Owners of small electric model helicopters break or wear out the unit that tilts the rotor controls, and they want a replacement that drops straight in. We sell spares online and need a micro hobby servo motor: a small position servo that turns a horn to the angle its receiver commands. We expect to sell 500,000 a year.

It travels in a thin padded bag and must survive a 1 m drop in it. Our returns desk must tell a mechanical failure from an electrical one at a glance, without tools. Buyers press the horn on by thumb and tug the lead when unplugging. Use is outdoors in dry weather, with storage in damp rooms.

The helicopter fixes these interfaces:
- A pocket 24 x 13 mm, slotted at the screw end for the lead.
- One mounting screw, 8.6 mm from the output axis, in a rubber grommet that needs a 4.2 mm eye and a 2.4 mm thick edge.
- Horns with the 21-tooth, 4.8 mm spline, 3 mm deep, and a centre screw.
- A three-pin receiver header, 2.54 mm pitch, 0.64 mm pins, 140 mm away.
- Pulses of 1 to 2 ms for 90° of swing, 1.5 ms at neutral.

| Target | Value |
|---|---|
| Mass, with lead and plug | 8 g |
| Working pull at 10 mm arm | 4 N (0.04 N m) |
| Stall torque, 4.8 V | 0.12 N m |
| Free speed, 4.8 V | 550°/s |
| Travel between end stops | 180° |
| Lost motion at the horn | 2° at most |
| Supply | 4.8 to 6 V, 0.6 A at most |
| Depth below / height above mounting face | 17 / 15 mm at most |
| Thumb push on the horn | 30 N |
| Cost at the works | 1.60 US dollars at most |

The maker has a toolroom, presses, moulding machines and an assembly hall. Its suppliers cut gears, turn, stamp, die cast, sinter, wind motors and assemble electronics.

## Design

**What the helicopter asks of 8 grams**

The working load is 4 N at 10 mm. The sizing load is a stall: 0.12 N m, or 12 N at 10 mm. A jammed linkage will cause one, so the teeth, shafts and stops must bear it. The pocket leaves room for a body of 23.4 x 12.4 mm, with 0.3 mm clear on each side. With 1.1 mm walls the inside is 10.2 mm wide, so no gear can be much over 9.7 mm across.

**Fitting the drive into the pocket**

1. **Motor.** A brushed motor with a flat-sided 8 x 10 x 12 mm can gives 1 mN m at stall, draws 0.58 A, and runs at 22,000 rpm on 4.8 V. It stands upright at the end away from the mounting screw, with its 8 mm side along the case. Turned the other way, it would reach 11 mm from the case's middle, and the wall's inner face is at 10.6 mm.

2. **Ratio.** 550°/s is 92 rpm. At 218 to 1 the motor gives 22,000 / 218 = 101 rpm, which leaves 9% for friction; a 20,000 rpm winding would leave none. Torque is then 1 mN m x 218 x 0.55 = 0.12 N m, taking 0.55 as the efficiency of four greased stages. A lower ratio misses the torque and a higher one leaves less speed for friction.

3. **Four stages, not three.** Three equal stages need 6 to 1 each. Under a 9.7 mm wheel the pinion is then about 1.6 mm on its pitch circle, which leaves less than 0.2 mm of rim around a 1 mm shaft. Four stages of 55:11, 52:12, 36:10 and 28:10 give 218.

4. **Two gear shafts, not one per stage.** Five axes in a row at about 5.8 mm would span 23 mm before adding half a gear and half a motor at the ends. So the gears stack alternately on two shafts 5.8 mm apart, with the motor 5.7 mm further on. The output is 6.2 mm from the end wall, and the grommet's eye 2.4 mm outside that wall, which gives the required 8.6 mm.

5. **Position sensor.** A 9 mm, 5 kilohm potentiometer sits below the output gear on the same axis, and its flatted shaft turns with that gear. A sensor driven through gears of its own would add their backlash to the reading. The same hardened stainless shaft carries the second gear, which saves a part.

**Teeth and shafts that live through a stall**

6. **Plastic gears.** The three compound gears hold about 0.25 cm³. That is under 0.4 g in plastic and 2.1 g in brass, a quarter of the whole mass. At this volume moulding also makes wheel and pinion in one shot, where cut brass needs two toothings and usually a joint. The cost aim settles it.

7. **Modules and faces grow with torque.** Modules run 0.175, 0.18, 0.25 and 0.3 mm; faces run 0.7, 0.9, 1.8 and 3.4 mm. The second, third and output gears are acetal, which keeps its strength in damp air. The motor pinion and first gear are nylon, which fills their finer teeth. I estimate up to 58 MPa at the acetal roots at stall, against a yield of 65, still to be tested.

8. **Current limit.** On 6 V the motor would draw 0.58 x 6/4.8 = 0.73 A. That breaks the supply limit and would lift the tooth stress to about 73 MPa. The board's bridge therefore holds the motor at 0.58 A.

9. **Gear pin.** The last pinion pushes on the 1 mm pin with 0.05 N m / 1.53 mm = 33 N, 5.9 mm above the deck's pad. Held only in the deck, the pin would see 33 x 5.9 / 0.098 = about 2,000 MPa. With its upper end in the top case as well, it sees 33 x 5.9 x 2.3 / (8.2 x 0.098) = about 560 MPa. It is hardened 100Cr6, 12 mm long.

10. **Plain bearings.** The output gear and its shaft turn in two bearings, one in the top case and one in the deck, 8.2 mm apart. At stall, with the pushrod's 12 N and the pinion's 33 N pulling the same way, the upper one takes about (12 x 11.9 + 33 x 4.9) / 8.2 = 37 N. On 4.9 x 1.0 mm that is 8 MPa, at 126 rpm at most on 6 V. A ball bearing would add cost for little gain.

11. **Thumb push.** The output gear stands on the second gear, which stands on a pad of the deck. The output bore runs 0.5 mm past the sensor's shaft, so the push bypasses the sensor. 30 N over about 4 mm² is 7.5 MPa.

12. **End stops.** A tab on the output gear meets ledges in the top case at 90° each way. The contact is 1.6 x 0.65 mm at a 3.7 mm radius: 32 N, or 31 MPa. The sensor's 210° exceeds the travel.

**A case that shows its gears**

13. **Three mouldings.** A two-part case would need a separate plate to hold the shafts. Here the middle case includes that deck: motor and electronics enter from below, gears from above. All three parts are clear blue ABS, so a stripped gear shows.

14. **Screws, not glue.** Four 1 x 18 mm screws clamp the stack and let the gears be replaced. Each has 3 mm of full thread in the top case. Lips 0.5 mm high locate the parts.

15. **Mount.** The lug is 2.4 mm thick. Its eye would leave only 0.2 mm at the tip, so I open it with a 1.9 mm slit. A 0.6 mm stub stands on the opposite wall.

16. **Wiring.** The 12.2 x 9.9 mm board lies under the sensor, whose legs solder straight into it. Two wires loop below it to the motor. The three-wire lead leaves through a notch at the screw end, where a rib squeezes each 1 mm wire by 0.2 mm.

**Making half a million**

- Case parts: polished moulds parted at the seams, 0.6° draft.
- Gears: wire-eroded cavities and ground core pins. Bores and seats must hold 0.01 mm. Gates sit in wells under the wheels, or in the closed end of the motor pinion.
- Board: etched, placed and reflowed FR4.
- Bought: motor, potentiometer, gear pin, screws, wires, plug and contacts.

**Assembly and service**

1. Press the gear pin into the deck.
2. Press the pinion on the motor. Push the motor in from below onto a dab of glue; the 2.42 mm pinion passes the 3.02 mm bush hole.
3. Solder potentiometer, lead and motor wires to the board. Push the group in, with a dab of glue on the potentiometer, and solder the motor's tags.
4. Lay the lead in its notch and fit the bottom cover, which backs the board.
5. Drop in the first, second and third gears and grease them.
6. Centre the sensor and press on the output gear.
7. Fit the top case and drive the screws from below.
8. Test centre, travel, current and noise.

For service, remove the horn and the case screws and lift the top case; the output gear pulls off its shaft and the others lift out.

**Check against the brief**

The model doesn't yet have the lighter case walls, screws and lead insulation that the mass calls for.

- Mass: nearly 9 g calculated with lead and plug, so missed; to be confirmed by weighing. Before the moulds are cut, close to 1 g must come out of the case walls, the screws and the lead's insulation; how much each can give has to be worked out, and thinner walls may cost strength in the drop, thinner insulation the rib's hold on a tugged lead.
- Working pull: to be tested; tooth stress is a third of that at stall.
- Stall torque: 0.12 N m calculated, with no margin; to be tested. If it falls short, gear friction must come down. A held stall puts 4.8 x 0.58 = 2.8 W of heat into the motor; the firmware must cut the current after a time still to be worked out.
- Speed: 22,000 x 6 / 218.4 = 604°/s before friction, so 550°/s is reached only if friction takes no more than 9%; to be tested. A still faster winding with the same stall torque would draw more, and the 0.6 A supply has no room for it, so the speed is missed if friction takes more; thinner grease must then cut it.
- Travel: met, 180°.
- Lost motion: estimated 1.3°; to be tested.
- Supply: 0.58 + 0.01 for the board = 0.59 A calculated at stall. That leaves only 0.01 A for scatter in the bridge's limit; to be tested at 6 V. A lower limit costs stall torque, so the bridge's tolerance must be worked out first.
- Pocket: met, 23.4 x 12.4 mm; the stub stays above the mounting face. Depth and height: met, 14.6 and 13.1 mm of 17 and 15.
- Spline: met, 21 teeth, 4.8 mm, 3.15 mm long, 1.3 mm screw pilot. Plug: met, 3-way, 2.54 mm pitch, for 0.64 mm pins. Eye: met in size, but the end wall leaves only 0.3 mm beside it for the grommet's flange, so that fit is to be tested; a flange over 4.8 mm wide needs a recess in the wall. Lead: met, about 165 mm for 140.
- Thumb push, lead tug and drop: to be tested.
- Pulse response: to be tested; the controller's firmware is still to be written.
- Visible failure: to be tested. Stripped teeth should show through the case; a slipped pinion may not, so its grip on the motor shaft must outlast its teeth, which a torque test has to show.
- Damp storage: to be tested; only grease keeps the gear pin from rust, so it may have to be stainless.
- Wear: not shown; the buyer must say what life to test for.
- Cost: not costed; it must be, against the 1.60 dollars, before release. Moulded gears, plain bearings and the shared sensor shaft serve it.

Trade-offs I accept, except the keyed bore, which stays open:
- There is no clutch, so a horn forced well past stall strips teeth.
- The output gear's keyed bore sees an estimated 63 MPa at stall, close to yield; the shaft must reach further into it than the present 3 mm.
- The small plays depend on gear-grade tools; ordinary moulding scatter would bind some gears.
- There are no seals, and no brake beyond the train's friction.

design.py (build123d, millimetres) builds the pieces and their assembly, and ends with product, the parts list, where each made piece names the folder of its shop programs. Its other words: bodies: what moves as one, the first standing still; joins: how the copies of a body hold; joints: a tree, each at 0 in the pose drawn; stops: copies that meet at the end of a range; couples: gears, screws, belts and cables; cables: drawn only; order: each copy with the way it comes from, and how far; show: about six seconds of the product at work; part_of: the larger machine; yearly: how many are made in a year; spec: the ratings, loads, sizes and flows of such a product; drives: what moves each axis; tools: tool points with their payload.

FILE: design.py
"""8 g micro servo: a three-part see-through case, four spur stages, a motor, a potentiometer and a board."""

import math

from build123d import *


# ---- Case. Its three mouldings share one origin, the middle of the underside.
LENGTH, WIDTH, HEIGHT = 23.4, 12.4, 21.3
CORNER_R, TOP_EDGE_R, BOTTOM_EDGE_R = 1.8, 0.3, 0.8
LOW_SEAM, HIGH_SEAM = 4.5, 14.6
WALL, DRAFT = 1.1, 0.6
INSIDE_R = 0.3
PLAY = 0.05  # a side, at lips and seats
CLEAR = 0.15  # where mouldings must not bear
STACK_ROOM = 0.25  # at the free ends of the motor and the potentiometer, so that the case shuts on its seams
LIP = 0.5  # height of the locating lips
THIN_WALL = 0.9  # over the output gear and under the motor's tags
DECK, THRUST_DECK = 0.95, 1.5  # over the motor; where it takes the output's thrust
DECK_UNDER = HIGH_SEAM - DECK
ROOF_UNDER = HEIGHT - WALL

# ---- The three shafts, on the centre line
OUTPUT_X = -5.5
SHAFT_GAP = 5.8
MOTOR_GAP = 5.7
PIN_X = OUTPUT_X + SHAFT_GAP
MOTOR_X = PIN_X + MOTOR_GAP
TRAVEL = 90  # each way from neutral to the stops

# ---- Top case
BOSS_D, BOSS_TOP, BOSS_EDGE_R = 11.5, 24.3, 0.6
RIBS, RIB_HEIGHT, RIB_GAP, RIB_INNER_R, RIB_OUTER_R = 16, 0.25, 0.4, 2.9, 4.7
HOOD_WIDTH, HOOD_TOP, HOOD_CORNER_R, HOOD_EDGE_R = 5.9, 24.1, 1.3, 0.4
BOSS_ROOM_D, HOOD_ROOM_D = 9.4, 4.4  # clear the output wheel and its pinion
BOSS_UNDER, HOOD_UNDER = BOSS_TOP - THIN_WALL, HOOD_TOP - WALL
CAP_D, CAP_TOP, CAP_EDGE_R = 2.6, 24.9, 0.6
LUG_REACH, LUG_WIDTH, LUG_THICK, LUG_CORNER_R, LUG_EDGE_R = 4.7, 11.6, 2.4, 1.2, 0.3
EYE_D, EYE_OUT, EYE_SLIT = 4.2, 2.4, 1.9  # takes a rubber mounting grommet
LUG_POCKET, LUG_POCKET_Y, LUG_POCKET_DEPTH = (2.8, 1.6), 3.9, 0.7
LUG_PAD_D, LUG_PAD_HEIGHT, LUG_PAD_OUT = 1.1, 0.15, 1.8
STUB_REACH, STUB_WIDTH = 0.6, 10.6  # root of a second lug, moulded short
LEDGE_INNER_R, LEDGE_ANGLE = 2.9, 30

# ---- Case screws, 1 x 18 thread-forming
SCREW_X, SCREW_Y = 10.1, 4.6
SCREWS = [(sx * SCREW_X, sy * SCREW_Y) for sx in (-1, 1) for sy in (-1, 1)]
SCREW_D, SCREW_LENGTH, SCREW_HEAD_D, SCREW_HEAD_HEIGHT = 1, 18, 1.9, 0.83
SCREW_CLEAR_D, SCREW_MOUTH_D, SCREW_PILOT_D, PILOT_TOP = 1.1, 1.3, 0.8, 19.7
POST_R, TOP_POST_R, POST_FOOT_R = 1.6, 1.3, 2.1
HEAD_SEAT, HEAD_SEAT_D = 0.9, 2.1

# ---- Gear train: 55/11 x 52/12 x 36/10 x 28/10 = 218 to 1, greased involutes with full-round roots
PRESSURE_ANGLE = 20
# module, centre distance, backlash; the pinion's teeth, profile shift and tip diameter; the wheel's teeth, form and tip diameters and face
STAGES = [
    (0.175, MOTOR_GAP, 0.045, 11, 0.55, 2.42, 55, 9.1, 9.6, 0.7),  # motor to first gear, dry as moulded, with room for nylon to swell
    (0.18, SHAFT_GAP, 0.02, 12, 0.35, 2.58, 52, 9.14, 9.68, 0.9),  # first to second gear
    (0.25, SHAFT_GAP, 0.025, 10, 0.45, 3.12, 36, 8.66, 9.4, 1.8),  # second to third gear
    (0.3, SHAFT_GAP, 0.03, 10, 0.3, 3.74, 28, 8.05, 9.03, 3.4),  # third gear to output
]
MODULE, CENTRES, BACKLASH, PINION_TEETH, SHIFT, PINION_D, WHEEL_TEETH, FORM_D, WHEEL_D, FACE = zip(*STAGES)
RATIO = [wheel / pinion for wheel, pinion in zip(WHEEL_TEETH, PINION_TEETH)]
WHEEL_GAP, END_FLOAT = (0.2, 0.3, 0.25, 0.25), 0.15  # under each wheel; over the gears of each shaft
WHEEL_Z = [HIGH_SEAM + sum(WHEEL_GAP[:k + 1]) + sum(FACE[:k]) for k in range(4)]
# The gears of each shaft stand hub on hub on a pad of the deck, so a push on the horn goes into the case
TEETH_TOP = [WHEEL_Z[2], WHEEL_Z[3], WHEEL_Z[3] + FACE[3]]
THRUST_PAD_D, THRUST_COLLAR_D = 2.8, 2.4
SHAFT_D, LEAD_IN = 1, 0.15
RUN, SLIP = 0.03, 0.02  # on the diameter: plain bearings and fixed seats, moulded on ground core pins and held to 0.01
GEAR_BORE = SHAFT_D + RUN
KNURL_TEETH, KNURL_HEIGHT, KNURL_LENGTH, PRESS = 12, 0.1, 1, 0.02  # on the pin and the motor's shaft; their holes' undersize
PIN_LENGTH, PIN_Z = 12, 12.1
GATES, GATE_R, GATE_WELL_D, GATE_MOUTH_D = 3, 2.2, 1.1, 1.4  # wells that sink the gate marks under each wheel
GATE_WELL = (0.3, 0.35, 0.4, 0.4)  # their depth in each wheel: a torn gate clears what lies beneath it
# The motor's pinion is pressed on until the shaft meets its closed end; it overlaps the wheel's face by more than the motor's end play
PINION_LENGTH, PINION_END, PINION_OVERLAP = 2.1, 0.6, 0.25
PINION_TOP = WHEEL_Z[0] - PINION_OVERLAP + PINION_LENGTH

# ---- Output gear; the spline is the 21-tooth, 4.8 micro servo horn spline
SPLINE_TEETH, SPLINE_D, SPLINE_ROOT_D, SPLINE_TOP, SPLINE_LAND = 21, 4.8, 4.3, 27.7, 0.2
JOURNAL_D, JOURNAL_TOP = 4.9, BOSS_TOP + RIB_HEIGHT
HORN_PILOT_D, HORN_PILOT_DEPTH = 1.3, 4
HORN_ARM = 10  # where the rated pull acts on the user's horn
JOURNAL_PLAY = 0.08  # on the diameter, between two mouldings
SHOULDER_D, TAB_R, TAB_ANGLE = 5.6, 4.5, 30
TAB_TOP, LEDGE_UNDER = BOSS_UNDER - END_FLOAT, WHEEL_Z[3] + FACE[3] + END_FLOAT + PLAY
CORING_R, CORING_ANGLE, CORING_DEPTH = (1.6, 2.8), 70, 1.5
KEY_DEPTH, KEY_ROUND, KEY_FLAT = 3, 1.2, 0.25  # the shaft's reach into the bore; the round mouth; the flat's distance from the axis
KEY_RELIEF = 0.5  # the bore runs on past the shaft, which so takes no thrust
KEY_BORE, GRIP = SHAFT_D, 0.02  # the D-bore bears on the shaft all round; its flat is tight by so much; both held to 0.01

# ---- Motor, flat-sided 8 x 10 x 12 can
MOTOR_D, MOTOR_FLATS, MOTOR_LENGTH, END_CAP = 10, 8, 12, 1.8
MOTOR_SHAFT_D, BUSH_D, FRONT_BUSH, REAR_BUSH = 1, 3, 0.5, 0.5
MOTOR_TAG, MOTOR_TAG_Y, TAG_POCKET = (1.2, 0.2, 0.6), 3.6, (3, 1.6)
CAN_EDGE_R, CAN_SHEET, CAP_CHAMFER = 0.4, 0.2, 0.2
LANCE, LANCE_R, LANCE_SLIT, LANCE_Z = (3, 5), 1, 0.4, -4.5  # U-shaped, holds a magnet
MOTOR_PLAY = 0.17  # a side, at the mouth of its drafted pocket
MOTOR_END = DECK_UNDER - MOTOR_LENGTH
POST_FOOT_TOP = MOTOR_END - STACK_ROOM
BUSH_POCKET_D = 3.6  # in the cover, under the rear bush
PIP_X, PIP_Y, PIP_D, PIP_TIP_D = 3, 3.3, 0.5, 0.3  # crush pips under the end cap, from the motor's axis

# ---- Potentiometer, 5 kilohm, 9 mm; it stands on the board on four shouldered legs, three of them its terminals
POT_D, POT_HEIGHT, POT_KEY, POT_KEY_ANGLE = 9, 3.2, (0.6, 1.6), 180
POT_LEG, POT_PIN_WIDTH, POT_PIN_OUT, POT_LEG_Y, POT_PITCH = (0.9, 0.3), 0.35, 0.7, 3.7, 1.5
POT_HUB_D, POT_HUB, POT_SEAT_WALL, PIN_BLOCK = 3, 0.4, 1.2, 2.8
SEAT_TOP = HIGH_SEAM - THRUST_DECK
POT_TOP = SEAT_TOP - STACK_ROOM
POT_UNDER = POT_TOP - POT_HEIGHT
SEAT_UNDER = PIN_Z - WALL

# ---- Board, trapped at the lower seam, and the holes for its wires and legs
BOARD_THICK, BOARD_GAP, WIRE_HOLE_D = 0.8, 0.15, 0.6
BOARD_X0, BOARD_X1 = -LENGTH / 2 + WALL + BOARD_GAP, 1.75
BOARD_WIDTH = WIDTH - 2 * (WALL + BOARD_GAP)
BOARD_TOP = LOW_SEAM + BOARD_THICK
LEAD_HOLES = [(-8.7, k * 1.3) for k in (1, 0, -1)]  # ground, supply, signal
POT_HOLES = [*((OUTPUT_X + k * POT_PITCH, POT_LEG_Y) for k in (-1, 0, 1)), (OUTPUT_X, -POT_LEG_Y)]  # ground, wiper, 3.3 V, blind leg
MOTOR_HOLES = [(0, k * MOTOR_TAG_Y) for k in (-1, 1)]
PARTITION = 1.25  # wall between potentiometer and motor
PARTITION_X = MOTOR_X - MOTOR_FLATS / 2 - 2 * PLAY - PARTITION / 2
REST_REACH, REST_WIDTH, REST_Y = 0.8, 1.4, 2.7  # ribs that trap the board

# ---- Lead and plug; the nose is the 3-way, 2.54 pitch receiver plug for 0.64 square pins
WIRE_D = 1
MOTOR_WIRE_D, WIRE_BEND, LOOP_X = 0.5, 1.6, -5  # the motor's wires lie in a slack loop under the board
LEAD_Z = LOW_SEAM - WIRE_D / 2
NOTCH_WIDTH, PINCH = 3 * WIRE_D + CLEAR, 0.2  # the ribbon's way out, and the rib that squeezes it
PLUG_PITCH, PLUG_LENGTH, PLUG_NOSE, PLUG_COLLAR, COLLAR_LENGTH = 2.54, 14.5, (7.9, 2.7), (8.8, 3.7), 5.2
PLUG_GRIP, PLUG_HEEL, PLUG_BEVEL = (3.2, 7.4, 0.15), (0.9, 0.35), 0.6
PLUG_WINDOW, PLUG_WINDOW_X, PLUG_RELIEF = (2.3, 1.6), 9.6, 0.6
CHAMBER, PIN_ENTRY, NOSE_WALL, PLUG_EDGE_R = 1.7, 1, 0.6, 0.35
CONTACT_BOX, CONTACT_LENGTH, CONTACT_SHEET, CRIMP_LENGTH = 1.6, 6, 0.2, 6
PLUG_AT, PLUG_YAW, PLUG_RISE, PLUG_LEAN = (12, 21.2, 4.4), -17, 17, 59
# The red wire's way from the case to the plug: x, y, z, and the ribbon's lean to its right
LEAD_WAY = [
    (-12, 0, LEAD_Z, 90), (-14.8, 1.2, 3.8, 60), (-15.9, 4.1, 3.3, 25), (-14.3, 7.1, 2.7, 0),
    (-7.5, 12.6, 2.8, -10), (-0.5, 17.6, 3.8, -15), (4.5, 18.7, 4.3, -15), (10, 17.5, 4.4, -20),
    (15.4, 14.6, 3.9, -30), (17.8, 10, 2.9, -30), (20.8, 2.2, 1.8, -5), (23.5, -4.9, 1.5, 25),
    (21.4, -10.5, 1.3, 40), (17.4, -14.1, 1.3, 40), (12.6, -15.5, 1.4, 30), (6.5, -14.2, 1.4, 30),
    (-0.4, -12.7, 1.4, 30), (-8, -11.8, 1.4, 30), (-12.2, -9.2, 1.4, 30), (-16.2, -4.1, 1.3, 40),
    (-19.3, 2, 1.3, 40), (-19.4, 7.1, 1.4, 25), (-17.2, 11.3, 1.5, 0), (-11.6, 16.1, 1.5, -20),
    (-6.8, 19.6, 1.9, -15), (-0.1, 21.6, 2.6, -15),
]

UP = (Align.CENTER, Align.CENTER, Align.MIN)
DOWN = (Align.CENTER, Align.CENTER, Align.MAX)


def level(z):
    return Plane.XY.offset(z)


def downward(z):
    return Plane(origin=(0, 0, z), x_dir=(1, 0, 0), z_dir=(0, 0, -1))


def polar(radius, degrees):
    return radius * math.cos(math.radians(degrees)), radius * math.sin(math.radians(degrees))


def top_edges(builder):
    return builder.faces().sort_by(Axis.Z)[-1].outer_wire().edges()


def sector(inner, outer, start, end):
    """Part of a ring, between two angles."""
    with BuildSketch(mode=Mode.PRIVATE) as sketch:
        with BuildLine():
            for radius in (inner, outer):
                CenterArc((0, 0), radius, start, end - start)
            for angle in (start, end):
                Line(polar(inner, angle), polar(outer, angle))
        make_face()
    return sketch.sketch


def inside_outline(inset, post_r=POST_R):
    """The case's outline, set in, with the four screw posts left standing."""
    with BuildSketch(mode=Mode.PRIVATE) as sketch:
        RectangleRounded(LENGTH - 2 * inset, WIDTH - 2 * inset, CORNER_R - inset)
        with Locations(*SCREWS):
            Circle(post_r, mode=Mode.SUBTRACT)
    return sketch.sketch


def room(plane, outline, depth):
    """A drafted hollow with a rounded floor edge."""
    with BuildPart(mode=Mode.PRIVATE) as hollow:
        extrude(plane * outline, depth, taper=DRAFT)
        fillet(hollow.faces().sort_by(Axis(plane.origin, plane.z_dir))[-1].edges(), INSIDE_R)
    return hollow.part


def motor_outline(grow=0.0):
    with BuildSketch(mode=Mode.PRIVATE) as sketch:
        Circle(MOTOR_D / 2 + grow)
        Rectangle(MOTOR_FLATS + 2 * grow, 2 * MOTOR_D, mode=Mode.INTERSECT)
    return sketch.sketch


def pot_outline(grow=0.0):
    with BuildSketch(mode=Mode.PRIVATE) as sketch:
        Circle(POT_D / 2 + grow)
        with PolarLocations(POT_D / 2, 1, POT_KEY_ANGLE):
            Rectangle(POT_KEY[0] + 2 * grow, POT_KEY[1] + 2 * grow)
    return sketch.sketch


def end_rests():
    """Two ribs on the end wall; those of the middle case and of the cover trap the board."""
    with BuildSketch(mode=Mode.PRIVATE) as sketch:
        with Locations((-LENGTH / 2 + WALL, REST_Y), (-LENGTH / 2 + WALL, -REST_Y)):
            with Locations(((REST_REACH - WALL / 4) / 2, 0)):
                Rectangle(REST_REACH + WALL / 4, REST_WIDTH)
    return sketch.sketch


def knurl(shaft_d, z):
    """Straight ridges on a shaft, from z upward, that bite into a moulded hole."""
    with BuildPart(mode=Mode.PRIVATE) as ridges:
        with BuildSketch(level(z)):
            with PolarLocations((shaft_d - PRESS - KNURL_HEIGHT) / 2, KNURL_TEETH):
                RegularPolygon(KNURL_HEIGHT, 4)
        extrude(amount=KNURL_LENGTH)
    return ridges.part


def involute(angle):
    return math.tan(angle) - angle


def base_radius(stage, teeth):
    return MODULE[stage] * teeth / 2 * math.cos(math.radians(PRESSURE_ANGLE))


def gear_outline(stage, teeth, shift, form_r, tip_r):
    """Involute flanks from the form circle to the tip, joined by tangent arcs; the first tooth points along +x."""
    pressure, base_r, step = math.radians(PRESSURE_ANGLE), base_radius(stage, teeth), 2 * math.pi / teeth
    half_tooth = (math.pi / 2 + 2 * shift * math.tan(pressure) - BACKLASH[stage] / 2 / MODULE[stage]) / teeth + involute(pressure)
    foot, tip = (math.acos(base_r / radius) for radius in (form_r, tip_r))
    flank = [(base_r / math.cos(a), half_tooth - involute(a)) for a in (foot + (tip - foot) * k / 7 for k in range(8))]
    centre = foot + step / 2 - flank[0][1]
    root_r = base_r * (1 / math.cos(centre) - math.tan(centre) + math.tan(foot))

    def point(radius, angle):
        return polar(radius, math.degrees(angle))

    with BuildSketch(mode=Mode.PRIVATE) as sketch:
        with BuildLine():
            for middle in (k * step for k in range(teeth)):
                rising = [point(r, middle - half) for r, half in flank]
                falling = [point(r, middle + half) for r, half in reversed(flank)]
                Spline(*rising)
                ThreePointArc(rising[-1], point(tip_r, middle), falling[0])
                Spline(*falling)
                ThreePointArc(falling[-1], point(root_r, middle + step / 2), point(form_r, middle + step - flank[0][1]))
        make_face()
    return sketch.sketch


def pinion_outline(stage):
    """A pinion's flanks reach down to its base circle."""
    teeth = PINION_TEETH[stage]
    return gear_outline(stage, teeth, SHIFT[stage], base_radius(stage, teeth), PINION_D[stage] / 2)


def wheel_outline(stage):
    """The wheel's shift makes up the centre distance."""
    teeth, pressure = PINION_TEETH[stage] + WHEEL_TEETH[stage], math.radians(PRESSURE_ANGLE)
    working = math.acos(base_radius(stage, teeth) / CENTRES[stage])
    both = teeth * (involute(working) - involute(pressure)) / (2 * math.tan(pressure))
    return gear_outline(stage, WHEEL_TEETH[stage], both - SHIFT[stage], FORM_D[stage] / 2, WHEEL_D[stage] / 2)


def make_top_case():
    eye_x = -LENGTH / 2 - EYE_OUT
    lug_top = HIGH_SEAM + LUG_THICK
    hood_length = SHAFT_GAP + HOOD_WIDTH / 2
    with BuildPart() as case:
        # Gearbox cover
        with BuildSketch(level(HIGH_SEAM)):
            RectangleRounded(LENGTH, WIDTH, CORNER_R)
        extrude(amount=HEIGHT - HIGH_SEAM, taper=DRAFT)
        fillet(top_edges(case), TOP_EDGE_R)
        # Narrow hood over the last pinion, and the cap over the pin
        with BuildSketch(level(ROOF_UNDER)):
            with Locations((OUTPUT_X + hood_length / 2, 0)):
                RectangleRounded(hood_length, HOOD_WIDTH, HOOD_CORNER_R)
        extrude(amount=HOOD_TOP - ROOF_UNDER, taper=DRAFT)
        fillet(top_edges(case), HOOD_EDGE_R)
        with BuildSketch(level(HOOD_TOP)):
            with Locations((PIN_X, 0)):
                Circle(CAP_D / 2)
        extrude(amount=CAP_TOP - HOOD_TOP, taper=DRAFT)
        fillet(top_edges(case), CAP_EDGE_R)
        # Round boss with its ring of ribs
        with BuildPart() as boss:
            with BuildSketch(level(ROOF_UNDER)):
                with Locations((OUTPUT_X, 0)):
                    Circle(BOSS_D / 2)
            extrude(amount=BOSS_TOP - ROOF_UNDER, taper=DRAFT)
            fillet(top_edges(boss), BOSS_EDGE_R)
            with Locations((OUTPUT_X, 0, BOSS_TOP)):
                Cone(RIB_OUTER_R, RIB_OUTER_R - RIB_HEIGHT, RIB_HEIGHT, align=UP)
                with PolarLocations(RIB_INNER_R, RIBS, 180 / RIBS):
                    Box(RIB_OUTER_R, RIB_GAP, RIB_HEIGHT, align=(Align.MIN, Align.CENTER, Align.MIN), mode=Mode.SUBTRACT)
        # Mounting lug with its eye and two pockets
        with BuildPart() as lug:
            with BuildSketch(level(HIGH_SEAM)):
                with Locations((-LENGTH / 2 - LUG_REACH, 0)):
                    RectangleRounded(LUG_REACH + 2 * LUG_CORNER_R, LUG_WIDTH, LUG_CORNER_R, align=(Align.MIN, Align.CENTER))
            extrude(amount=LUG_THICK, taper=DRAFT)
            fillet(top_edges(lug), LUG_EDGE_R)
            with Locations((eye_x, 0, HIGH_SEAM)):
                Cylinder(EYE_D / 2, LUG_THICK, align=UP, mode=Mode.SUBTRACT)
                Box(LUG_REACH, EYE_SLIT, LUG_THICK, align=(Align.MAX, Align.CENTER, Align.MIN), mode=Mode.SUBTRACT)
            with BuildSketch(downward(lug_top)):
                with Locations((-LENGTH / 2 - LUG_REACH / 2, 0)), GridLocations(0, 2 * LUG_POCKET_Y, 1, 2):
                    RectangleRounded(*LUG_POCKET, LUG_EDGE_R)
            extrude(amount=LUG_POCKET_DEPTH, taper=DRAFT, mode=Mode.SUBTRACT)
            with Locations((-LENGTH / 2 - LUG_PAD_OUT, 0, lug_top - LUG_POCKET_DEPTH)), GridLocations(0, 2 * LUG_POCKET_Y, 1, 2):
                Cylinder(LUG_PAD_D / 2, LUG_PAD_HEIGHT, align=UP)
        # Stub on the far wall
        with BuildSketch(level(HIGH_SEAM)):
            with Locations((LENGTH / 2 + STUB_REACH, 0)):
                Rectangle(WALL, STUB_WIDTH, align=(Align.MAX, Align.CENTER))
        extrude(amount=LUG_THICK, taper=DRAFT)
        # Room for the gears, and the rebate for the deck's lip
        add(room(level(HIGH_SEAM), inside_outline(WALL, TOP_POST_R), ROOF_UNDER - HIGH_SEAM), mode=Mode.SUBTRACT)
        extrude(level(HIGH_SEAM) * inside_outline(WALL / 2, TOP_POST_R - PLAY), LIP + CLEAR, mode=Mode.SUBTRACT)
        for x, diameter, ceiling in ((OUTPUT_X, BOSS_ROOM_D, BOSS_UNDER), (PIN_X, HOOD_ROOM_D, HOOD_UNDER)):
            with BuildSketch(level(ROOF_UNDER)):
                with Locations((x, 0)):
                    Circle(diameter / 2)
            extrude(amount=ceiling - ROOF_UNDER, taper=DRAFT, mode=Mode.SUBTRACT)
        # Two ledges that stop the output gear's tab
        stop = 180 - TRAVEL - TAB_ANGLE / 2
        for start in (stop - LEDGE_ANGLE, -stop):
            ledge = sector(LEDGE_INNER_R, BOSS_D / 2 - WALL / 2, start, start + LEDGE_ANGLE)
            extrude(Pos(OUTPUT_X, 0, LEDGE_UNDER) * ledge, BOSS_UNDER - LEDGE_UNDER, dir=(0, 0, 1))
        # Output bearing, seat of the pin and screw pilots, each with a lead-in
        for x, diameter, mouth, top in ((OUTPUT_X, JOURNAL_D + JOURNAL_PLAY, BOSS_UNDER, JOURNAL_TOP),
                                        (PIN_X, SHAFT_D + SLIP, HOOD_UNDER, PIN_Z + PIN_LENGTH + CLEAR)):
            with Locations((x, 0, mouth)):
                Cylinder(diameter / 2, top - mouth, align=UP, mode=Mode.SUBTRACT)
                Cone(diameter / 2 + LEAD_IN, diameter / 2, LEAD_IN, align=UP, mode=Mode.SUBTRACT)
        with Locations(*[(x, y, HIGH_SEAM) for x, y in SCREWS]):
            Cylinder(SCREW_PILOT_D / 2, PILOT_TOP - HIGH_SEAM, align=UP, mode=Mode.SUBTRACT)
            Cone(SCREW_MOUTH_D / 2, SCREW_PILOT_D / 2, LIP, align=UP, mode=Mode.SUBTRACT)
    return case.part


def make_middle_case():
    with BuildPart() as case:
        # Walls, deck, and the lip that locates the top case
        with BuildSketch(level(LOW_SEAM)):
            RectangleRounded(LENGTH, WIDTH, CORNER_R)
        extrude(amount=HIGH_SEAM - LOW_SEAM, taper=DRAFT)
        extrude(level(HIGH_SEAM) * inside_outline(WALL / 2 + PLAY, TOP_POST_R), LIP)
        chamfer(top_edges(case), LEAD_IN)
        with Locations((0, 0, HIGH_SEAM)):
            Box(LENGTH - 2 * WALL, WIDTH - 2 * WALL, LIP, align=UP, mode=Mode.SUBTRACT)
        # Room, motor pocket and the rebate for the cover
        add(room(level(LOW_SEAM), inside_outline(WALL), DECK_UNDER - LOW_SEAM), mode=Mode.SUBTRACT)
        extrude(Pos(MOTOR_X, 0, LOW_SEAM) * motor_outline(MOTOR_PLAY), DECK_UNDER - LOW_SEAM, taper=DRAFT, mode=Mode.SUBTRACT)
        extrude(level(LOW_SEAM) * inside_outline(WALL / 2, POST_R - PLAY), LIP + CLEAR, mode=Mode.SUBTRACT)
        # Partition and rib that key the motor's flats, and the ribs over the board
        with BuildSketch(downward(DECK_UNDER)):
            with Locations((PARTITION_X, 0)):
                Rectangle(PARTITION, WIDTH - WALL)
            with Locations((MOTOR_X + MOTOR_FLATS / 2 + 2 * PLAY, 0)):
                Rectangle(WALL, PARTITION, align=(Align.MIN, Align.CENTER))
            add(end_rests())
        extrude(amount=DECK_UNDER - BOARD_TOP - BOARD_GAP, taper=DRAFT)
        # Keyed seat of the potentiometer, and the block that holds the pin
        with BuildSketch(downward(DECK_UNDER)):
            with Locations((-LENGTH / 2 + WALL / 2, 0)):
                RectangleRounded(POT_D, WIDTH - WALL, CORNER_R - WALL / 2, align=(Align.MIN, Align.CENTER))
            with Locations((PIN_X, 0)):
                Rectangle(PIN_BLOCK, PIN_BLOCK)
        extrude(amount=DECK_UNDER - SEAT_UNDER, taper=DRAFT)
        with BuildSketch(downward(DECK_UNDER)):
            with Locations((OUTPUT_X, 0)):
                Circle(POT_D / 2 + POT_SEAT_WALL)
        extrude(amount=DECK_UNDER - SEAT_UNDER, taper=DRAFT)
        extrude(Pos(OUTPUT_X, 0, SEAT_UNDER) * pot_outline(2 * PLAY), SEAT_TOP - SEAT_UNDER, taper=DRAFT, mode=Mode.SUBTRACT)
        # Thrust pad under the second and output gears, cut back to clear the first wheel
        with BuildSketch(level(HIGH_SEAM)):
            with Locations((OUTPUT_X, 0)):
                Circle(THRUST_PAD_D / 2)
            with Locations((PIN_X, 0)):
                Circle(WHEEL_D[0] / 2 + CLEAR, mode=Mode.SUBTRACT)
        extrude(amount=WHEEL_Z[1] - HIGH_SEAM)
        # Thrust pad under the first and third gears, and the pin's blind press hole
        with Locations((PIN_X, 0, WHEEL_Z[0])):
            Cylinder(THRUST_PAD_D / 2, WHEEL_GAP[0], align=DOWN)
            Cylinder((SHAFT_D - PRESS) / 2, WHEEL_Z[0] - PIN_Z, align=DOWN, mode=Mode.SUBTRACT)
            Cone((SHAFT_D - PRESS) / 2, SHAFT_D / 2 + LEAD_IN, LEAD_IN, align=DOWN, mode=Mode.SUBTRACT)
        # Bearing of the potentiometer's shaft and pilot of the motor's bush, each with a lead-in, and the screw holes
        for x, diameter, mouth, top in ((OUTPUT_X, GEAR_BORE, SEAT_TOP, WHEEL_Z[1]), (MOTOR_X, BUSH_D + SLIP, DECK_UNDER, HIGH_SEAM)):
            with Locations((x, 0, mouth)):
                Cylinder(diameter / 2, top - mouth, align=UP, mode=Mode.SUBTRACT)
                Cone(diameter / 2 + LEAD_IN, diameter / 2, LEAD_IN, align=UP, mode=Mode.SUBTRACT)
        with Locations(*[(x, y, LOW_SEAM) for x, y in SCREWS]):
            Cone(SCREW_MOUTH_D / 2, SCREW_CLEAR_D / 2, HIGH_SEAM - LOW_SEAM, align=UP, mode=Mode.SUBTRACT)
    return case.part


def make_bottom_cover():
    with BuildPart() as cover:
        # Tray with its locating lip
        with BuildSketch(downward(LOW_SEAM)):
            RectangleRounded(LENGTH, WIDTH, CORNER_R)
        extrude(amount=LOW_SEAM, taper=DRAFT)
        fillet(cover.faces().sort_by(Axis.Z)[0].edges(), BOTTOM_EDGE_R)
        add(room(downward(LOW_SEAM), inside_outline(WALL), LOW_SEAM - WALL), mode=Mode.SUBTRACT)
        with BuildSketch(level(LOW_SEAM)):
            add(inside_outline(WALL / 2 + PLAY))
            Rectangle(LENGTH - 2 * WALL, WIDTH - 2 * WALL, mode=Mode.SUBTRACT)
        extrude(amount=LIP)
        extrude(downward(LOW_SEAM + LIP) * Pos(MOTOR_X, 0) * motor_outline(MOTOR_PLAY), LOW_SEAM + LIP - WALL, taper=DRAFT, mode=Mode.SUBTRACT)
        # Feet of the screw posts, rests under the board, and pockets under the motor's solder tags and rear bush
        with BuildSketch(level(WALL)):
            with Locations(*SCREWS):
                Circle(POST_FOOT_R)
            RectangleRounded(LENGTH - WALL, WIDTH - WALL, CORNER_R - WALL / 2, mode=Mode.INTERSECT)
        extrude(amount=POST_FOOT_TOP - WALL)
        with BuildSketch(level(WALL)):
            add(end_rests())
            with Locations((PARTITION_X, 0)), GridLocations(0, WIDTH - 2 * WALL - REST_REACH + WALL / 4, 1, 2):
                Rectangle(PARTITION, REST_REACH + WALL / 4)
        extrude(amount=LOW_SEAM - WALL, taper=DRAFT)
        with BuildSketch(level(THIN_WALL)):
            with Locations((MOTOR_X, 0)), GridLocations(0, 2 * MOTOR_TAG_Y, 1, 2):
                RectangleRounded(*TAG_POCKET, INSIDE_R)
            with Locations((MOTOR_X, 0)):
                Circle(BUSH_POCKET_D / 2)
        extrude(amount=WALL - THIN_WALL, mode=Mode.SUBTRACT)
        # Pips on two of the feet trap the motor, and crush under a long one
        with Locations((MOTOR_X + PIP_X, 0, POST_FOOT_TOP)), GridLocations(0, 2 * PIP_Y, 1, 2):
            Cone(PIP_D / 2, PIP_TIP_D / 2, STACK_ROOM - PLAY, align=UP)
        # Notch for the ribbon; its round rib pinches the wires against the middle case
        with Locations((-LENGTH / 2, 0, LOW_SEAM - WIRE_D)):
            Box(3 * WALL, NOTCH_WIDTH, WIRE_D + LIP, align=UP, mode=Mode.SUBTRACT)
            with Locations((WALL / 3, 0, 0)):
                Cylinder(PINCH, NOTCH_WIDTH, rotation=(90, 0, 0))
        # Screw holes, counterbored for the heads
        with Locations(*SCREWS):
            Cylinder(HEAD_SEAT_D / 2, HEAD_SEAT, align=UP, mode=Mode.SUBTRACT)
            Cone(SCREW_CLEAR_D / 2, SCREW_MOUTH_D / 2, LOW_SEAM, align=UP, mode=Mode.SUBTRACT)
    return cover.part


def gate_wells(stage):
    with BuildPart(mode=Mode.PRIVATE) as wells:
        with PolarLocations(GATE_R, GATES):
            Cone(GATE_MOUTH_D / 2, GATE_WELL_D / 2, GATE_WELL[stage], align=UP)
    return wells.part


def compound_gear(stage):
    """The wheel of one stage under the pinion of the next; the pinion's end is the thrust face."""
    height = TEETH_TOP[stage] - WHEEL_Z[stage]
    with BuildPart() as gear:
        extrude(wheel_outline(stage), FACE[stage], dir=(0, 0, 1))
        extrude(level(FACE[stage]) * pinion_outline(stage + 1), height - FACE[stage], dir=(0, 0, 1))
        Cylinder(GEAR_BORE / 2, height, align=UP, mode=Mode.SUBTRACT)
        Cone(GEAR_BORE / 2 + LEAD_IN / 2, GEAR_BORE / 2, LEAD_IN, align=UP, mode=Mode.SUBTRACT)
        add(gate_wells(stage), mode=Mode.SUBTRACT)
    return gear.part


def make_first_gear():
    return compound_gear(0)


def make_second_gear():
    return compound_gear(1)


def make_third_gear():
    """A plain collar over its pinion takes the end thrust under the hood."""
    with BuildPart() as gear:
        add(compound_gear(2))
        with BuildSketch(level(TEETH_TOP[2] - WHEEL_Z[2])):
            Circle(THRUST_COLLAR_D / 2)
            Circle(GEAR_BORE / 2, mode=Mode.SUBTRACT)
        extrude(amount=HOOD_UNDER - END_FLOAT - TEETH_TOP[2])
    return gear.part


def make_output_gear():
    shoulder, journal, top = (z - WHEEL_Z[3] for z in (TAB_TOP, JOURNAL_TOP, SPLINE_TOP))
    step, land = 360 / SPLINE_TEETH, math.degrees(SPLINE_LAND / SPLINE_D)
    with BuildPart() as gear:
        # Wheel, thrust shoulder and the stop tab on the side that never meshes
        extrude(wheel_outline(3), FACE[3], dir=(0, 0, 1))
        Cylinder(SHOULDER_D / 2, shoulder, align=UP)
        extrude(sector(JOURNAL_D / 2, TAB_R, 180 - TAB_ANGLE / 2, 180 + TAB_ANGLE / 2), shoulder, dir=(0, 0, 1))
        Cylinder(JOURNAL_D / 2, journal, align=UP)
        # Horn spline with a lead-in, and the pilot for the horn screw
        with BuildPart():
            with BuildSketch(level(journal)):
                tooth = ((SPLINE_D, -land), (SPLINE_D, land), (SPLINE_ROOT_D, step / 2 - land / 2), (SPLINE_ROOT_D, step / 2 + land / 2))
                Polygon(*[polar(d / 2, k * step + angle) for k in range(SPLINE_TEETH) for d, angle in tooth], align=None)
            extrude(amount=top - journal)
            with Locations((0, 0, top)):
                Cone(SPLINE_D / 2 - LEAD_IN + top, SPLINE_D / 2 - LEAD_IN, top, align=DOWN, mode=Mode.INTERSECT)
        with Locations((0, 0, top)):
            Cylinder(HORN_PILOT_D / 2, HORN_PILOT_DEPTH, align=DOWN, mode=Mode.SUBTRACT)
        # Hollows between hub and rim, and the gates' wells in the spokes
        with BuildSketch():
            with PolarLocations(0, GATES, 180 / GATES):
                add(sector(*CORING_R, -CORING_ANGLE / 2, CORING_ANGLE / 2))
        extrude(amount=CORING_DEPTH, mode=Mode.SUBTRACT)
        add(gate_wells(3), mode=Mode.SUBTRACT)
        # D-bore for the potentiometer's shaft, which is the gear's lower support; the mouth and the flat have a lead-in
        bore_top = KEY_DEPTH + KEY_RELIEF
        Cylinder(KEY_BORE / 2, bore_top, align=UP, mode=Mode.SUBTRACT)
        with BuildPart() as key:
            with Locations((KEY_FLAT - GRIP, 0, KEY_ROUND)):
                Box(KEY_BORE / 2, KEY_BORE, bore_top - KEY_ROUND, align=(Align.MIN, Align.CENTER, Align.MIN))
            chamfer(key.edges().group_by(Axis.Z)[0].sort_by(Axis.X)[0], LEAD_IN)
        Cone((KEY_BORE + LEAD_IN) / 2, KEY_BORE / 2, LEAD_IN, align=UP, mode=Mode.SUBTRACT)
    return gear.part


def make_motor_pinion():
    """The origin is in the closed end, which carries the gate mark and lies uppermost."""
    bore = MOTOR_SHAFT_D - PRESS
    with BuildPart() as pinion:
        extrude(pinion_outline(0), PINION_LENGTH, dir=(0, 0, 1))
        with Locations((0, 0, PINION_LENGTH)):
            Cylinder(bore / 2, PINION_LENGTH - PINION_END, align=DOWN, mode=Mode.SUBTRACT)
            Cone(bore / 2, MOTOR_SHAFT_D / 2 + LEAD_IN / 3, LEAD_IN, align=DOWN, mode=Mode.SUBTRACT)
    return pinion.part


def make_board():
    with BuildPart() as board:
        with BuildSketch():
            with Locations((BOARD_X0, 0)):
                Rectangle(BOARD_X1 - BOARD_X0, BOARD_WIDTH, align=(Align.MIN, Align.CENTER))
            with Locations(*SCREWS[:2]):
                Circle(POST_R + BOARD_GAP, mode=Mode.SUBTRACT)
            with Locations(*LEAD_HOLES, *POT_HOLES, *MOTOR_HOLES):
                Circle(WIRE_HOLE_D / 2, mode=Mode.SUBTRACT)
        extrude(amount=BOARD_THICK)
    return board.part


def make_gear_pin():
    with BuildPart() as pin:
        Cylinder(SHAFT_D / 2, PIN_LENGTH, align=UP)
        chamfer(pin.edges().filter_by(GeomType.CIRCLE), SHAFT_D / 10)
        add(knurl(SHAFT_D, SHAFT_D / 2))
    return pin.part


def make_case_screw():
    point = 0.8 * SCREW_D
    with BuildPart() as screw:
        Cylinder(SCREW_HEAD_D / 2, SCREW_HEAD_HEIGHT, align=UP)
        fillet(top_edges(screw), SCREW_HEAD_HEIGHT / 2)
        Cylinder(SCREW_D / 2, SCREW_LENGTH - point, align=DOWN)
        with Locations((0, 0, point - SCREW_LENGTH)):
            Cone(SCREW_D / 10, SCREW_D / 2, point, align=DOWN)
        # Cross recess
        with Locations((0, 0, SCREW_HEAD_HEIGHT)), PolarLocations(0, 2, angular_range=180):
            Box(SCREW_D, SCREW_D / 4, SCREW_D / 2, align=DOWN, mode=Mode.SUBTRACT)
    return screw.part


def make_motor_can():
    """The motor's can, end cap and shaft have their origin in its front face."""
    with BuildPart() as can:
        extrude(motor_outline(), END_CAP - MOTOR_LENGTH)
        fillet(top_edges(can), CAN_EDGE_R)
        Cylinder(BUSH_D / 2, FRONT_BUSH, align=UP)
        Hole((MOTOR_SHAFT_D + SLIP) / 2)
        # Lances that hold the magnets
        with BuildPart(mode=Mode.SUBTRACT):
            with BuildSketch(Plane.XZ):
                with Locations((0, LANCE_Z)):
                    RectangleRounded(*LANCE, LANCE_R)
                    with Locations((0, LANCE_SLIT)):
                        RectangleRounded(LANCE[0] - 2 * LANCE_SLIT, LANCE[1], LANCE_R - LANCE_SLIT, mode=Mode.SUBTRACT)
            extrude(amount=MOTOR_D, both=True)
            Cylinder(MOTOR_D / 2 - CAN_SHEET, MOTOR_LENGTH, align=DOWN, mode=Mode.SUBTRACT)
    return can.part


def make_motor_end_cap():
    with BuildPart() as cap:
        extrude(level(-MOTOR_LENGTH) * motor_outline(), END_CAP)
        chamfer(cap.faces().sort_by(Axis.Z)[0].edges(), CAP_CHAMFER)
        with Locations((0, 0, -MOTOR_LENGTH)):
            Cylinder(BUSH_D / 2, REAR_BUSH, align=DOWN)
            Cylinder((MOTOR_SHAFT_D + SLIP) / 2, END_CAP, align=UP, mode=Mode.SUBTRACT)
    return cap.part


def make_motor_shaft():
    end = PINION_TOP - PINION_END - DECK_UNDER
    with BuildPart() as shaft:
        with Locations((0, 0, -MOTOR_LENGTH)):
            Cylinder(MOTOR_SHAFT_D / 2, MOTOR_LENGTH + end, align=UP)
        chamfer(shaft.edges().filter_by(GeomType.CIRCLE), MOTOR_SHAFT_D / 10)
        add(knurl(MOTOR_SHAFT_D, end - (PINION_LENGTH - PINION_END + KNURL_LENGTH) / 2))
    return shaft.part


def make_motor_tag():
    with BuildPart() as tag:
        Box(*MOTOR_TAG, align=DOWN)
        fillet(tag.edges().filter_by(Axis.Y).group_by(Axis.Z)[0], MOTOR_TAG[0] / 4)
    return tag.part


def make_potentiometer():
    """The body and the shaft have their origin in the face that lies under the deck."""
    with BuildPart() as pot:
        extrude(pot_outline(), -POT_HEIGHT)
        chamfer(top_edges(pot), LEAD_IN)
        CounterBoreHole(GEAR_BORE / 2, POT_HUB_D / 2 + PLAY, POT_HUB + END_FLOAT)
    return pot.part


def make_potentiometer_shaft():
    flat, end = (WHEEL_Z[3] + z - POT_TOP for z in (KEY_ROUND - CLEAR - STACK_ROOM, KEY_DEPTH))
    with BuildPart() as shaft:
        # The wiper's hub and a collar, which leave it the end float of the output gear, and the flatted end
        with Locations((0, 0, -POT_HEIGHT - END_FLOAT)):
            Cylinder(POT_HUB_D / 2, POT_HUB, align=DOWN)
            Cylinder(SHAFT_D / 2, POT_HEIGHT + END_FLOAT + end, align=UP)
        with Locations((0, 0, -END_FLOAT)):
            Cylinder(POT_HUB_D / 2, POT_HUB, align=DOWN)
        chamfer(top_edges(shaft), LEAD_IN)
        with Locations((KEY_FLAT, 0, flat)):
            Box(SHAFT_D, SHAFT_D, KEY_DEPTH, align=(Align.MIN, Align.CENTER, Align.MIN), mode=Mode.SUBTRACT)
    return shaft.part


def make_potentiometer_tag():
    """The origin is in the shoulder that stands on the board."""
    with BuildPart() as tag:
        Box(*POT_LEG, POT_UNDER - BOARD_TOP, align=UP)
        Box(POT_PIN_WIDTH, POT_LEG[1], BOARD_THICK + POT_PIN_OUT, align=DOWN)
        chamfer(tag.edges().filter_by(Axis.Y).group_by(Axis.Z)[0], POT_PIN_WIDTH / 3)
    return tag.part


def make_plug():
    """The origin is the middle of the wire end; the nose points along +x."""
    from_x = (Align.MIN, Align.CENTER, Align.CENTER)
    with BuildPart() as plug:
        # Nose, keyed by two bevelled edges
        with BuildSketch(Plane.YZ) as nose:
            Rectangle(*PLUG_NOSE)
            chamfer(nose.vertices().group_by(Axis.Y)[-1], PLUG_BEVEL)
            fillet(nose.vertices().group_by(Axis.Y)[0], PLUG_EDGE_R)
        extrude(amount=PLUG_LENGTH)
        chamfer(plug.faces().sort_by(Axis.X)[-1].edges(), LEAD_IN)
        # Collar with a sunk finger grip in each face, and the heel of the latches
        with BuildSketch(Plane.YZ):
            RectangleRounded(*PLUG_COLLAR, PLUG_EDGE_R)
        extrude(amount=COLLAR_LENGTH)
        with Locations(*[(COLLAR_LENGTH / 2, 0, side * (PLUG_COLLAR[1] - PLUG_GRIP[2]) / 2) for side in (-1, 1)]):
            Box(*PLUG_GRIP, mode=Mode.SUBTRACT)
        with Locations((COLLAR_LENGTH, 0, -PLUG_NOSE[1] / 2)):
            Box(PLUG_HEEL[0], PLUG_NOSE[0], 2 * PLUG_HEEL[1], align=from_x)
        with GridLocations(0, PLUG_PITCH, 1, 3):
            Box(PLUG_LENGTH - NOSE_WALL, CHAMBER, CHAMBER, align=from_x, mode=Mode.SUBTRACT)
            Box(PLUG_LENGTH, PIN_ENTRY, PIN_ENTRY, align=from_x, mode=Mode.SUBTRACT)
        with BuildSketch(Plane.YZ.offset(PLUG_LENGTH)):
            with GridLocations(PLUG_PITCH, 0, 3, 1):
                Rectangle(CHAMBER, CHAMBER)
        extrude(amount=-NOSE_WALL / 2, taper=45, mode=Mode.SUBTRACT)
        # Latch windows
        with Locations((PLUG_WINDOW_X, 0, -PLUG_NOSE[1] / 2)):
            Box(PLUG_WINDOW[0], PLUG_NOSE[0], PLUG_RELIEF, align=UP, mode=Mode.SUBTRACT)
            with GridLocations(0, PLUG_PITCH, 1, 3):
                Box(*PLUG_WINDOW, PLUG_NOSE[1] / 2, align=UP, mode=Mode.SUBTRACT)
    return plug.part


def make_socket_contact():
    """The origin is the mouth; the crimp barrel lies toward -x."""
    with BuildPart() as contact:
        with BuildSketch(Plane.YZ):
            RectangleRounded(CONTACT_BOX, CONTACT_BOX, CONTACT_SHEET)
        extrude(amount=-CONTACT_LENGTH)
        with BuildSketch(Plane.YZ.offset(-CONTACT_LENGTH)):
            Circle(WIRE_D / 2 + CONTACT_SHEET)
        extrude(amount=-CRIMP_LENGTH)
        with BuildSketch(Plane.YZ):
            Rectangle(PIN_ENTRY, PIN_ENTRY)
        extrude(amount=2 * CONTACT_SHEET - CONTACT_LENGTH, mode=Mode.SUBTRACT)
        with BuildSketch(Plane.YZ.offset(-CONTACT_LENGTH)):
            Circle(WIRE_D / 2)
        extrude(amount=-CRIMP_LENGTH, mode=Mode.SUBTRACT)
    return contact.part


def pinion_turn(stage, wheel_turn, toward):
    """The turn that lays a pinion's teeth in its wheel's gaps; toward: from the wheel to the pinion."""
    return toward + 180 - 180 / PINION_TEETH[stage] - (wheel_turn - toward) * RATIO[stage]


THIRD_TURN = pinion_turn(3, 0, 0)
SECOND_TURN = pinion_turn(2, THIRD_TURN, 180)
FIRST_TURN = pinion_turn(1, SECOND_TURN, 0)
MOTOR_TURN = pinion_turn(0, FIRST_TURN, 0)
PLUG_PLACE = Pos(PLUG_AT) * Rot(0, 0, PLUG_YAW) * Rot(0, -PLUG_RISE, 0) * Rot(PLUG_LEAN, 0, 0)


def on_case(point, way):
    return ["case", list(point), list(Vector(way).normalized())]


def lead_wire(side, finish):
    """One wire of the ribbon, from its hole in the board to its contact: side 1 black, 0 red, -1 white."""
    hole = Vector(*LEAD_HOLES[1 - side], LEAD_Z)
    points = [hole, Vector(-LENGTH / 2 + WALL / 2, side * WIRE_D, LEAD_Z)]
    centres = [Vector(-LENGTH / 2, 0, LEAD_Z), *(Vector(row[:3]) for row in LEAD_WAY), Vector(PLUG_AT)]
    for before, here, after, row in zip(centres, centres[1:], centres[2:], LEAD_WAY):
        along = ((here - before).normalized() + (after - here).normalized()).normalized()
        right = along.cross(Vector(0, 0, 1)).normalized()
        up, aside = polar(side * WIRE_D, row[3])
        points.append(here + right.cross(along) * up + right * aside)
    crimp = PLUG_LENGTH - NOSE_WALL - CONTACT_LENGTH
    points += [(PLUG_PLACE * Pos(x, side * PLUG_PITCH, 0)).position for x in (0, crimp)]
    steps = [(b - a).normalized() for a, b in zip(points, points[1:])]
    ways = [(-1, 0, 0)] * 3 + [a + b for a, b in zip(steps[2:-2], steps[3:-1])] + [steps[-1]] * 2
    return {"d": WIRE_D, "finish": finish, "through": [on_case(p, w) for p, w in zip(points, ways)]}


def motor_wire(x, y):
    """Down from the board, round a loop on the floor and back to the motor's tag."""
    low = (WALL + MOTOR_END) / 2
    inward = -math.copysign(WIRE_BEND, y)
    tag = MOTOR_X - MOTOR_TAG[0] / 2
    way = [((x, y, LOW_SEAM), (0, 0, -1))]
    for angle in (0, 45, 90):
        along, down = polar(1, angle)
        way.append(((x - WIRE_BEND * (1 - along), y, low + WIRE_BEND * (1 - down)), (-down, 0, -along)))
    for angle in (0, 45, 90, 135, 180):
        along, out = polar(1, angle)
        way.append(((LOOP_X - WIRE_BEND * out, y + inward * (1 - along), low), (-along, out * inward / WIRE_BEND, 0)))
    way += [((x - WIRE_BEND, y + 2 * inward, low), (1, 0, 0)), ((tag, y, low), (1, 0, 0))]
    return {"d": MOTOR_WIRE_D, "finish": "white plastic", "through": [on_case(*step) for step in way]}

if __name__ == "__main__":
    screw, contact = make_case_screw(), make_socket_contact()
    motor_tag, pot_tag = make_motor_tag(), make_potentiometer_tag()
    assembly = Compound(children=[
        Location((0, 0, 0)) * make_middle_case(),  # Middle case-1
        Location((0, 0, 0)) * make_top_case(),  # Top case-1
        Location((0, 0, 0)) * make_bottom_cover(),  # Bottom cover-1
        *[Location((x, y, HEAD_SEAT), (180, 0, 0)) * screw for x, y in SCREWS],  # Case screw
        Location((PIN_X, 0, PIN_Z)) * make_gear_pin(),  # Gear pin-1
        Location((MOTOR_X, 0, DECK_UNDER)) * make_motor_can(),  # Motor-1
        Location((MOTOR_X, 0, DECK_UNDER)) * make_motor_end_cap(),  # Motor end cap-1
        *[Location((MOTOR_X, y, MOTOR_END)) * motor_tag for _, y in MOTOR_HOLES],  # Motor tag
        Location((MOTOR_X, 0, DECK_UNDER)) * make_motor_shaft(),  # Motor shaft-1
        Location((MOTOR_X, 0, PINION_TOP), (180, 0, -MOTOR_TURN)) * make_motor_pinion(),  # Motor pinion-1
        Location((PIN_X, 0, WHEEL_Z[0]), (0, 0, FIRST_TURN)) * make_first_gear(),  # First gear-1
        Location((OUTPUT_X, 0, WHEEL_Z[1]), (0, 0, SECOND_TURN)) * make_second_gear(),  # Second gear-1
        Location((PIN_X, 0, WHEEL_Z[2]), (0, 0, THIRD_TURN)) * make_third_gear(),  # Third gear-1
        Location((OUTPUT_X, 0, WHEEL_Z[3])) * make_output_gear(),  # Output gear-1
        Location((OUTPUT_X, 0, POT_TOP)) * make_potentiometer(),  # Potentiometer-1
        Location((OUTPUT_X, 0, POT_TOP)) * make_potentiometer_shaft(),  # Potentiometer shaft-1
        *[Location((x, y, BOARD_TOP)) * pot_tag for x, y in POT_HOLES],  # Potentiometer tag
        Location((0, 0, LOW_SEAM)) * make_board(),  # Control board-1
        PLUG_PLACE * make_plug(),  # Plug-1
        *[PLUG_PLACE * Pos(PLUG_LENGTH - NOSE_WALL, k * PLUG_PITCH, 0) * contact for k in (1, 0, -1)],  # Socket contact
    ])

BLUE = "clear #1447c8 plastic"
MOTOR = "brushed DC motor M10, 8 x 10 x 12, 4.8 V, 22000 rpm, stall 1 mN m at 0.58 A, knurled shaft"
POT = "servo potentiometer 9 mm, 5k linear, 210 degrees, four board legs, 1 mm flatted shaft of hardened stainless steel"
PLUG = "3-way receiver plug with crimp contacts, 2.54 pitch, 6 V 3 A"
POT_TAGS = [f"Potentiometer tag-{k + 1}" for k in range(len(POT_HOLES))]
Z = [0, 0, 1]
BELOW = [0, 0, -1]

product = {
    "name": "8 g micro servo",
    "yearly": 500000,
    "part_of": "model helicopter",
    "pieces": {
        "Top case": {"folder": "top_case", "material": "ABS", "finish": BLUE},
        "Middle case": {"folder": "middle_case", "material": "ABS", "finish": BLUE},
        "Bottom cover": {"folder": "bottom_cover", "material": "ABS", "finish": BLUE},
        # The loaded gears are acetal, which keeps its strength in damp air; nylon fills the finer teeth of the two fast ones
        "Output gear": {"folder": "output_gear", "material": "acetal (POM)", "finish": "white plastic"},
        "Third gear": {"folder": "third_gear", "material": "acetal (POM)", "finish": "white plastic"},
        "Second gear": {"folder": "second_gear", "material": "acetal (POM)", "finish": "white plastic"},
        "First gear": {"folder": "first_gear", "material": "PA6", "finish": "white plastic"},
        "Motor pinion": {"folder": "motor_pinion", "material": "PA6", "finish": "white plastic"},
        "Control board": {"folder": "control_board", "material": "FR4", "finish": "green plastic"},
        "Gear pin": {"bought": f"pin {SHAFT_D} x {PIN_LENGTH}, knurled at one end, hardened to 60 HRC and ground", "material": "bearing steel 100Cr6", "finish": "steel"},
        "Case screw": {"bought": f"TAPPING {SCREW_D}x{SCREW_LENGTH}"},
        "Motor": {"bought": MOTOR, "material": "steel", "finish": "zinc steel", "grams": 2.4},
        "Motor end cap": {"bought": MOTOR, "material": "PA6", "finish": "black plastic", "grams": 0.15},
        "Motor tag": {"bought": MOTOR, "material": "brass", "finish": "tin"},
        "Motor shaft": {"bought": MOTOR, "material": "steel", "finish": "steel", "grams": 0.09},
        "Potentiometer": {"bought": POT, "material": "bakelite", "finish": "black plastic", "grams": 0.3},
        "Potentiometer shaft": {"bought": POT, "material": "stainless steel 420", "finish": "steel", "grams": 0.12},
        "Potentiometer tag": {"bought": POT, "material": "brass", "finish": "tin"},
        "Plug": {"bought": PLUG, "material": "PA6", "finish": "black plastic", "grams": 0.27},
        "Socket contact": {"bought": PLUG, "material": "phosphor bronze", "finish": "gold", "grams": 0.06},
    },
    "bodies": {
        "case": ["Middle case-1"],
        "output": ["Output gear-1", "Potentiometer shaft-1"],
        "third gear": ["Third gear-1"],
        "second gear": ["Second gear-1"],
        "first gear": ["First gear-1"],
        "rotor": ["Motor shaft-1", "Motor pinion-1"],
    },
    # The pin is also trapped between two blind holes. The motor lies between deck and cover, the potentiometer
    # between deck and board, and the board on the cover's rests; a dab of glue in each pocket only stops them rattling
    "joins": [
        ["Gear pin-1", "Middle case-1", "press"],
        ["Motor pinion-1", "Motor shaft-1", "press"],
        ["Output gear-1", "Potentiometer shaft-1", "press"],
        ["Potentiometer-1", "Middle case-1", "glue"],
        ["Motor-1", "Middle case-1", "glue"],
        *[[tag, "Control board-1", "solder"] for tag in POT_TAGS],
    ],
    "joints": [
        {"name": "output", "type": "hinge", "on": "case", "moves": "output", "at": [OUTPUT_X, 0, BOSS_TOP], "axis": Z, "range": [-TRAVEL, TRAVEL]},
        {"name": "third gear", "type": "hinge", "on": "case", "moves": "third gear", "at": [PIN_X, 0, WHEEL_Z[2]], "axis": Z},
        {"name": "second gear", "type": "hinge", "on": "case", "moves": "second gear", "at": [OUTPUT_X, 0, WHEEL_Z[1]], "axis": Z},
        {"name": "first gear", "type": "hinge", "on": "case", "moves": "first gear", "at": [PIN_X, 0, WHEEL_Z[0]], "axis": Z},
        {"name": "rotor", "type": "hinge", "on": "case", "moves": "rotor", "at": [MOTOR_X, 0, DECK_UNDER], "axis": Z},
    ],
    "stops": [{"joint": "output", "at": end, "between": ["Output gear-1", "Top case-1"]} for end in (-TRAVEL, TRAVEL)],
    "couples": [
        {"follows": "third gear", "drive": "output", "ratio": -RATIO[3], "between": ["Third gear-1", "Output gear-1"]},
        {"follows": "second gear", "drive": "third gear", "ratio": -RATIO[2], "between": ["Second gear-1", "Third gear-1"]},
        {"follows": "first gear", "drive": "second gear", "ratio": -RATIO[1], "between": ["First gear-1", "Second gear-1"]},
        {"follows": "rotor", "drive": "first gear", "ratio": -RATIO[0], "between": ["Motor pinion-1", "First gear-1"]},
    ],
    # 1 mN m x 218 x 0.55 (four greased stages) = 0.12 N m at stall; 22000 rpm / 218 = 604 degrees a second, less friction
    # The bridge limits the motor to 0.58 A, so stall is no higher on 6 V than on 4.8
    # Tooth roots at stall, one pair carrying, rims and the pinions' spare length counted: 26 and 32 MPa in the nylon gears (yield 45 when damp),
    # 42, 55 and 58 in the acetal ones (yield 65); a third of that at the rated torque. A stop bears 31 MPa
    # Contact ratio 1.3 or more, and 1.2 with the bores' play taken up (1.1 at the motor while its nylon is dry); lost motion 1.3 degrees at the horn
    "drives": [{"joint": "output", "by": ["Motor-1", "Motor shaft-1"], "rated": 0.04, "peak": 0.12, "speed": 550, "brake": False}],
    "tools": [{"on": "Output gear-1", "at": [OUTPUT_X + HORN_ARM, 0, SPLINE_TOP], "payload_kg": 0.4}],
    # Supply rail: 4.8 to 6 V from the receiver, 0.59 A at stall, by the red and black wires (30 AWG) to J1.
    # Logic rail: 3.3 V, 5 mA, from regulator U3, for controller U1 and the potentiometer.
    # Command pulse: white wire, J1, R1, U1. Potentiometer: its legs are soldered in the board at RV1, its wiper goes to U1's converter.
    # Motor: H-bridge U2 (4 A, limited by R2), two white wires of 24 mm from M1. No brake or stop button: cutting the supply stops it.
    "cables": [
        lead_wire(1, "black plastic"), lead_wire(0, "red plastic"), lead_wire(-1, "white plastic"),
        *[motor_wire(x, y) for x, y in MOTOR_HOLES],
    ],
    "order": [
        {"put": ["Middle case-1"]},
        {"put": ["Gear pin-1"], "from": Z, "travel": 6},
        {"group": "motor", "steps": [
            {"put": ["Motor-1", "Motor end cap-1", "Motor tag-1", "Motor tag-2", "Motor shaft-1"]},
            {"put": ["Motor pinion-1"], "from": Z, "travel": 4},
        ]},
        {"put": ["@motor"], "from": BELOW, "travel": 15},
        # Potentiometer, lead and motor wires are soldered to the board on the bench. The wires' free ends
        # go to the motor's tags, which stand clear below the middle case
        {"group": "controller", "steps": [
            {"put": ["Control board-1"]},
            {"put": ["Potentiometer-1", "Potentiometer shaft-1", *POT_TAGS], "from": Z, "travel": 4},
        ]},
        {"put": ["@controller"], "from": BELOW, "travel": 20},
        {"put": ["Plug-1", *[f"Socket contact-{k}" for k in (1, 2, 3)]], "from": Z, "travel": 30},
        # The cover backs the board, and so the potentiometer, while the output gear is pushed on
        {"put": ["Bottom cover-1"], "from": BELOW, "travel": 6},
        {"put": ["First gear-1"], "from": Z, "travel": 10},
        {"put": ["Second gear-1"], "from": Z, "travel": 10},
        {"put": ["Third gear-1"], "from": Z, "travel": 10},
        {"put": ["Output gear-1"], "from": Z, "travel": 6},
        {"put": ["Top case-1"], "from": Z, "travel": 15},
        {"put": [f"Case screw-{k}" for k in (1, 2, 3, 4)], "from": BELOW, "travel": 20},
    ],
    "show": [
        {"move": {"output": 45}, "seconds": 0.8},
        {"move": {"output": -45}, "seconds": 1.2},
        {"move": {"output": 75}, "seconds": 1.4},
        {"move": {"output": -75}, "seconds": 1.6},
        {"move": {"output": 0}, "seconds": 1},
    ],
    "spec": {
        "grams": 8, "volts": 4.8,
        "loads": [{"joint": "output", "newton_metres": 0.12}],
        "work": [{"drive": "rotor", "by": "motor", "out": "output", "travel": 2 * TRAVEL, "newtons": 120, "rated": 1}],
    },
}
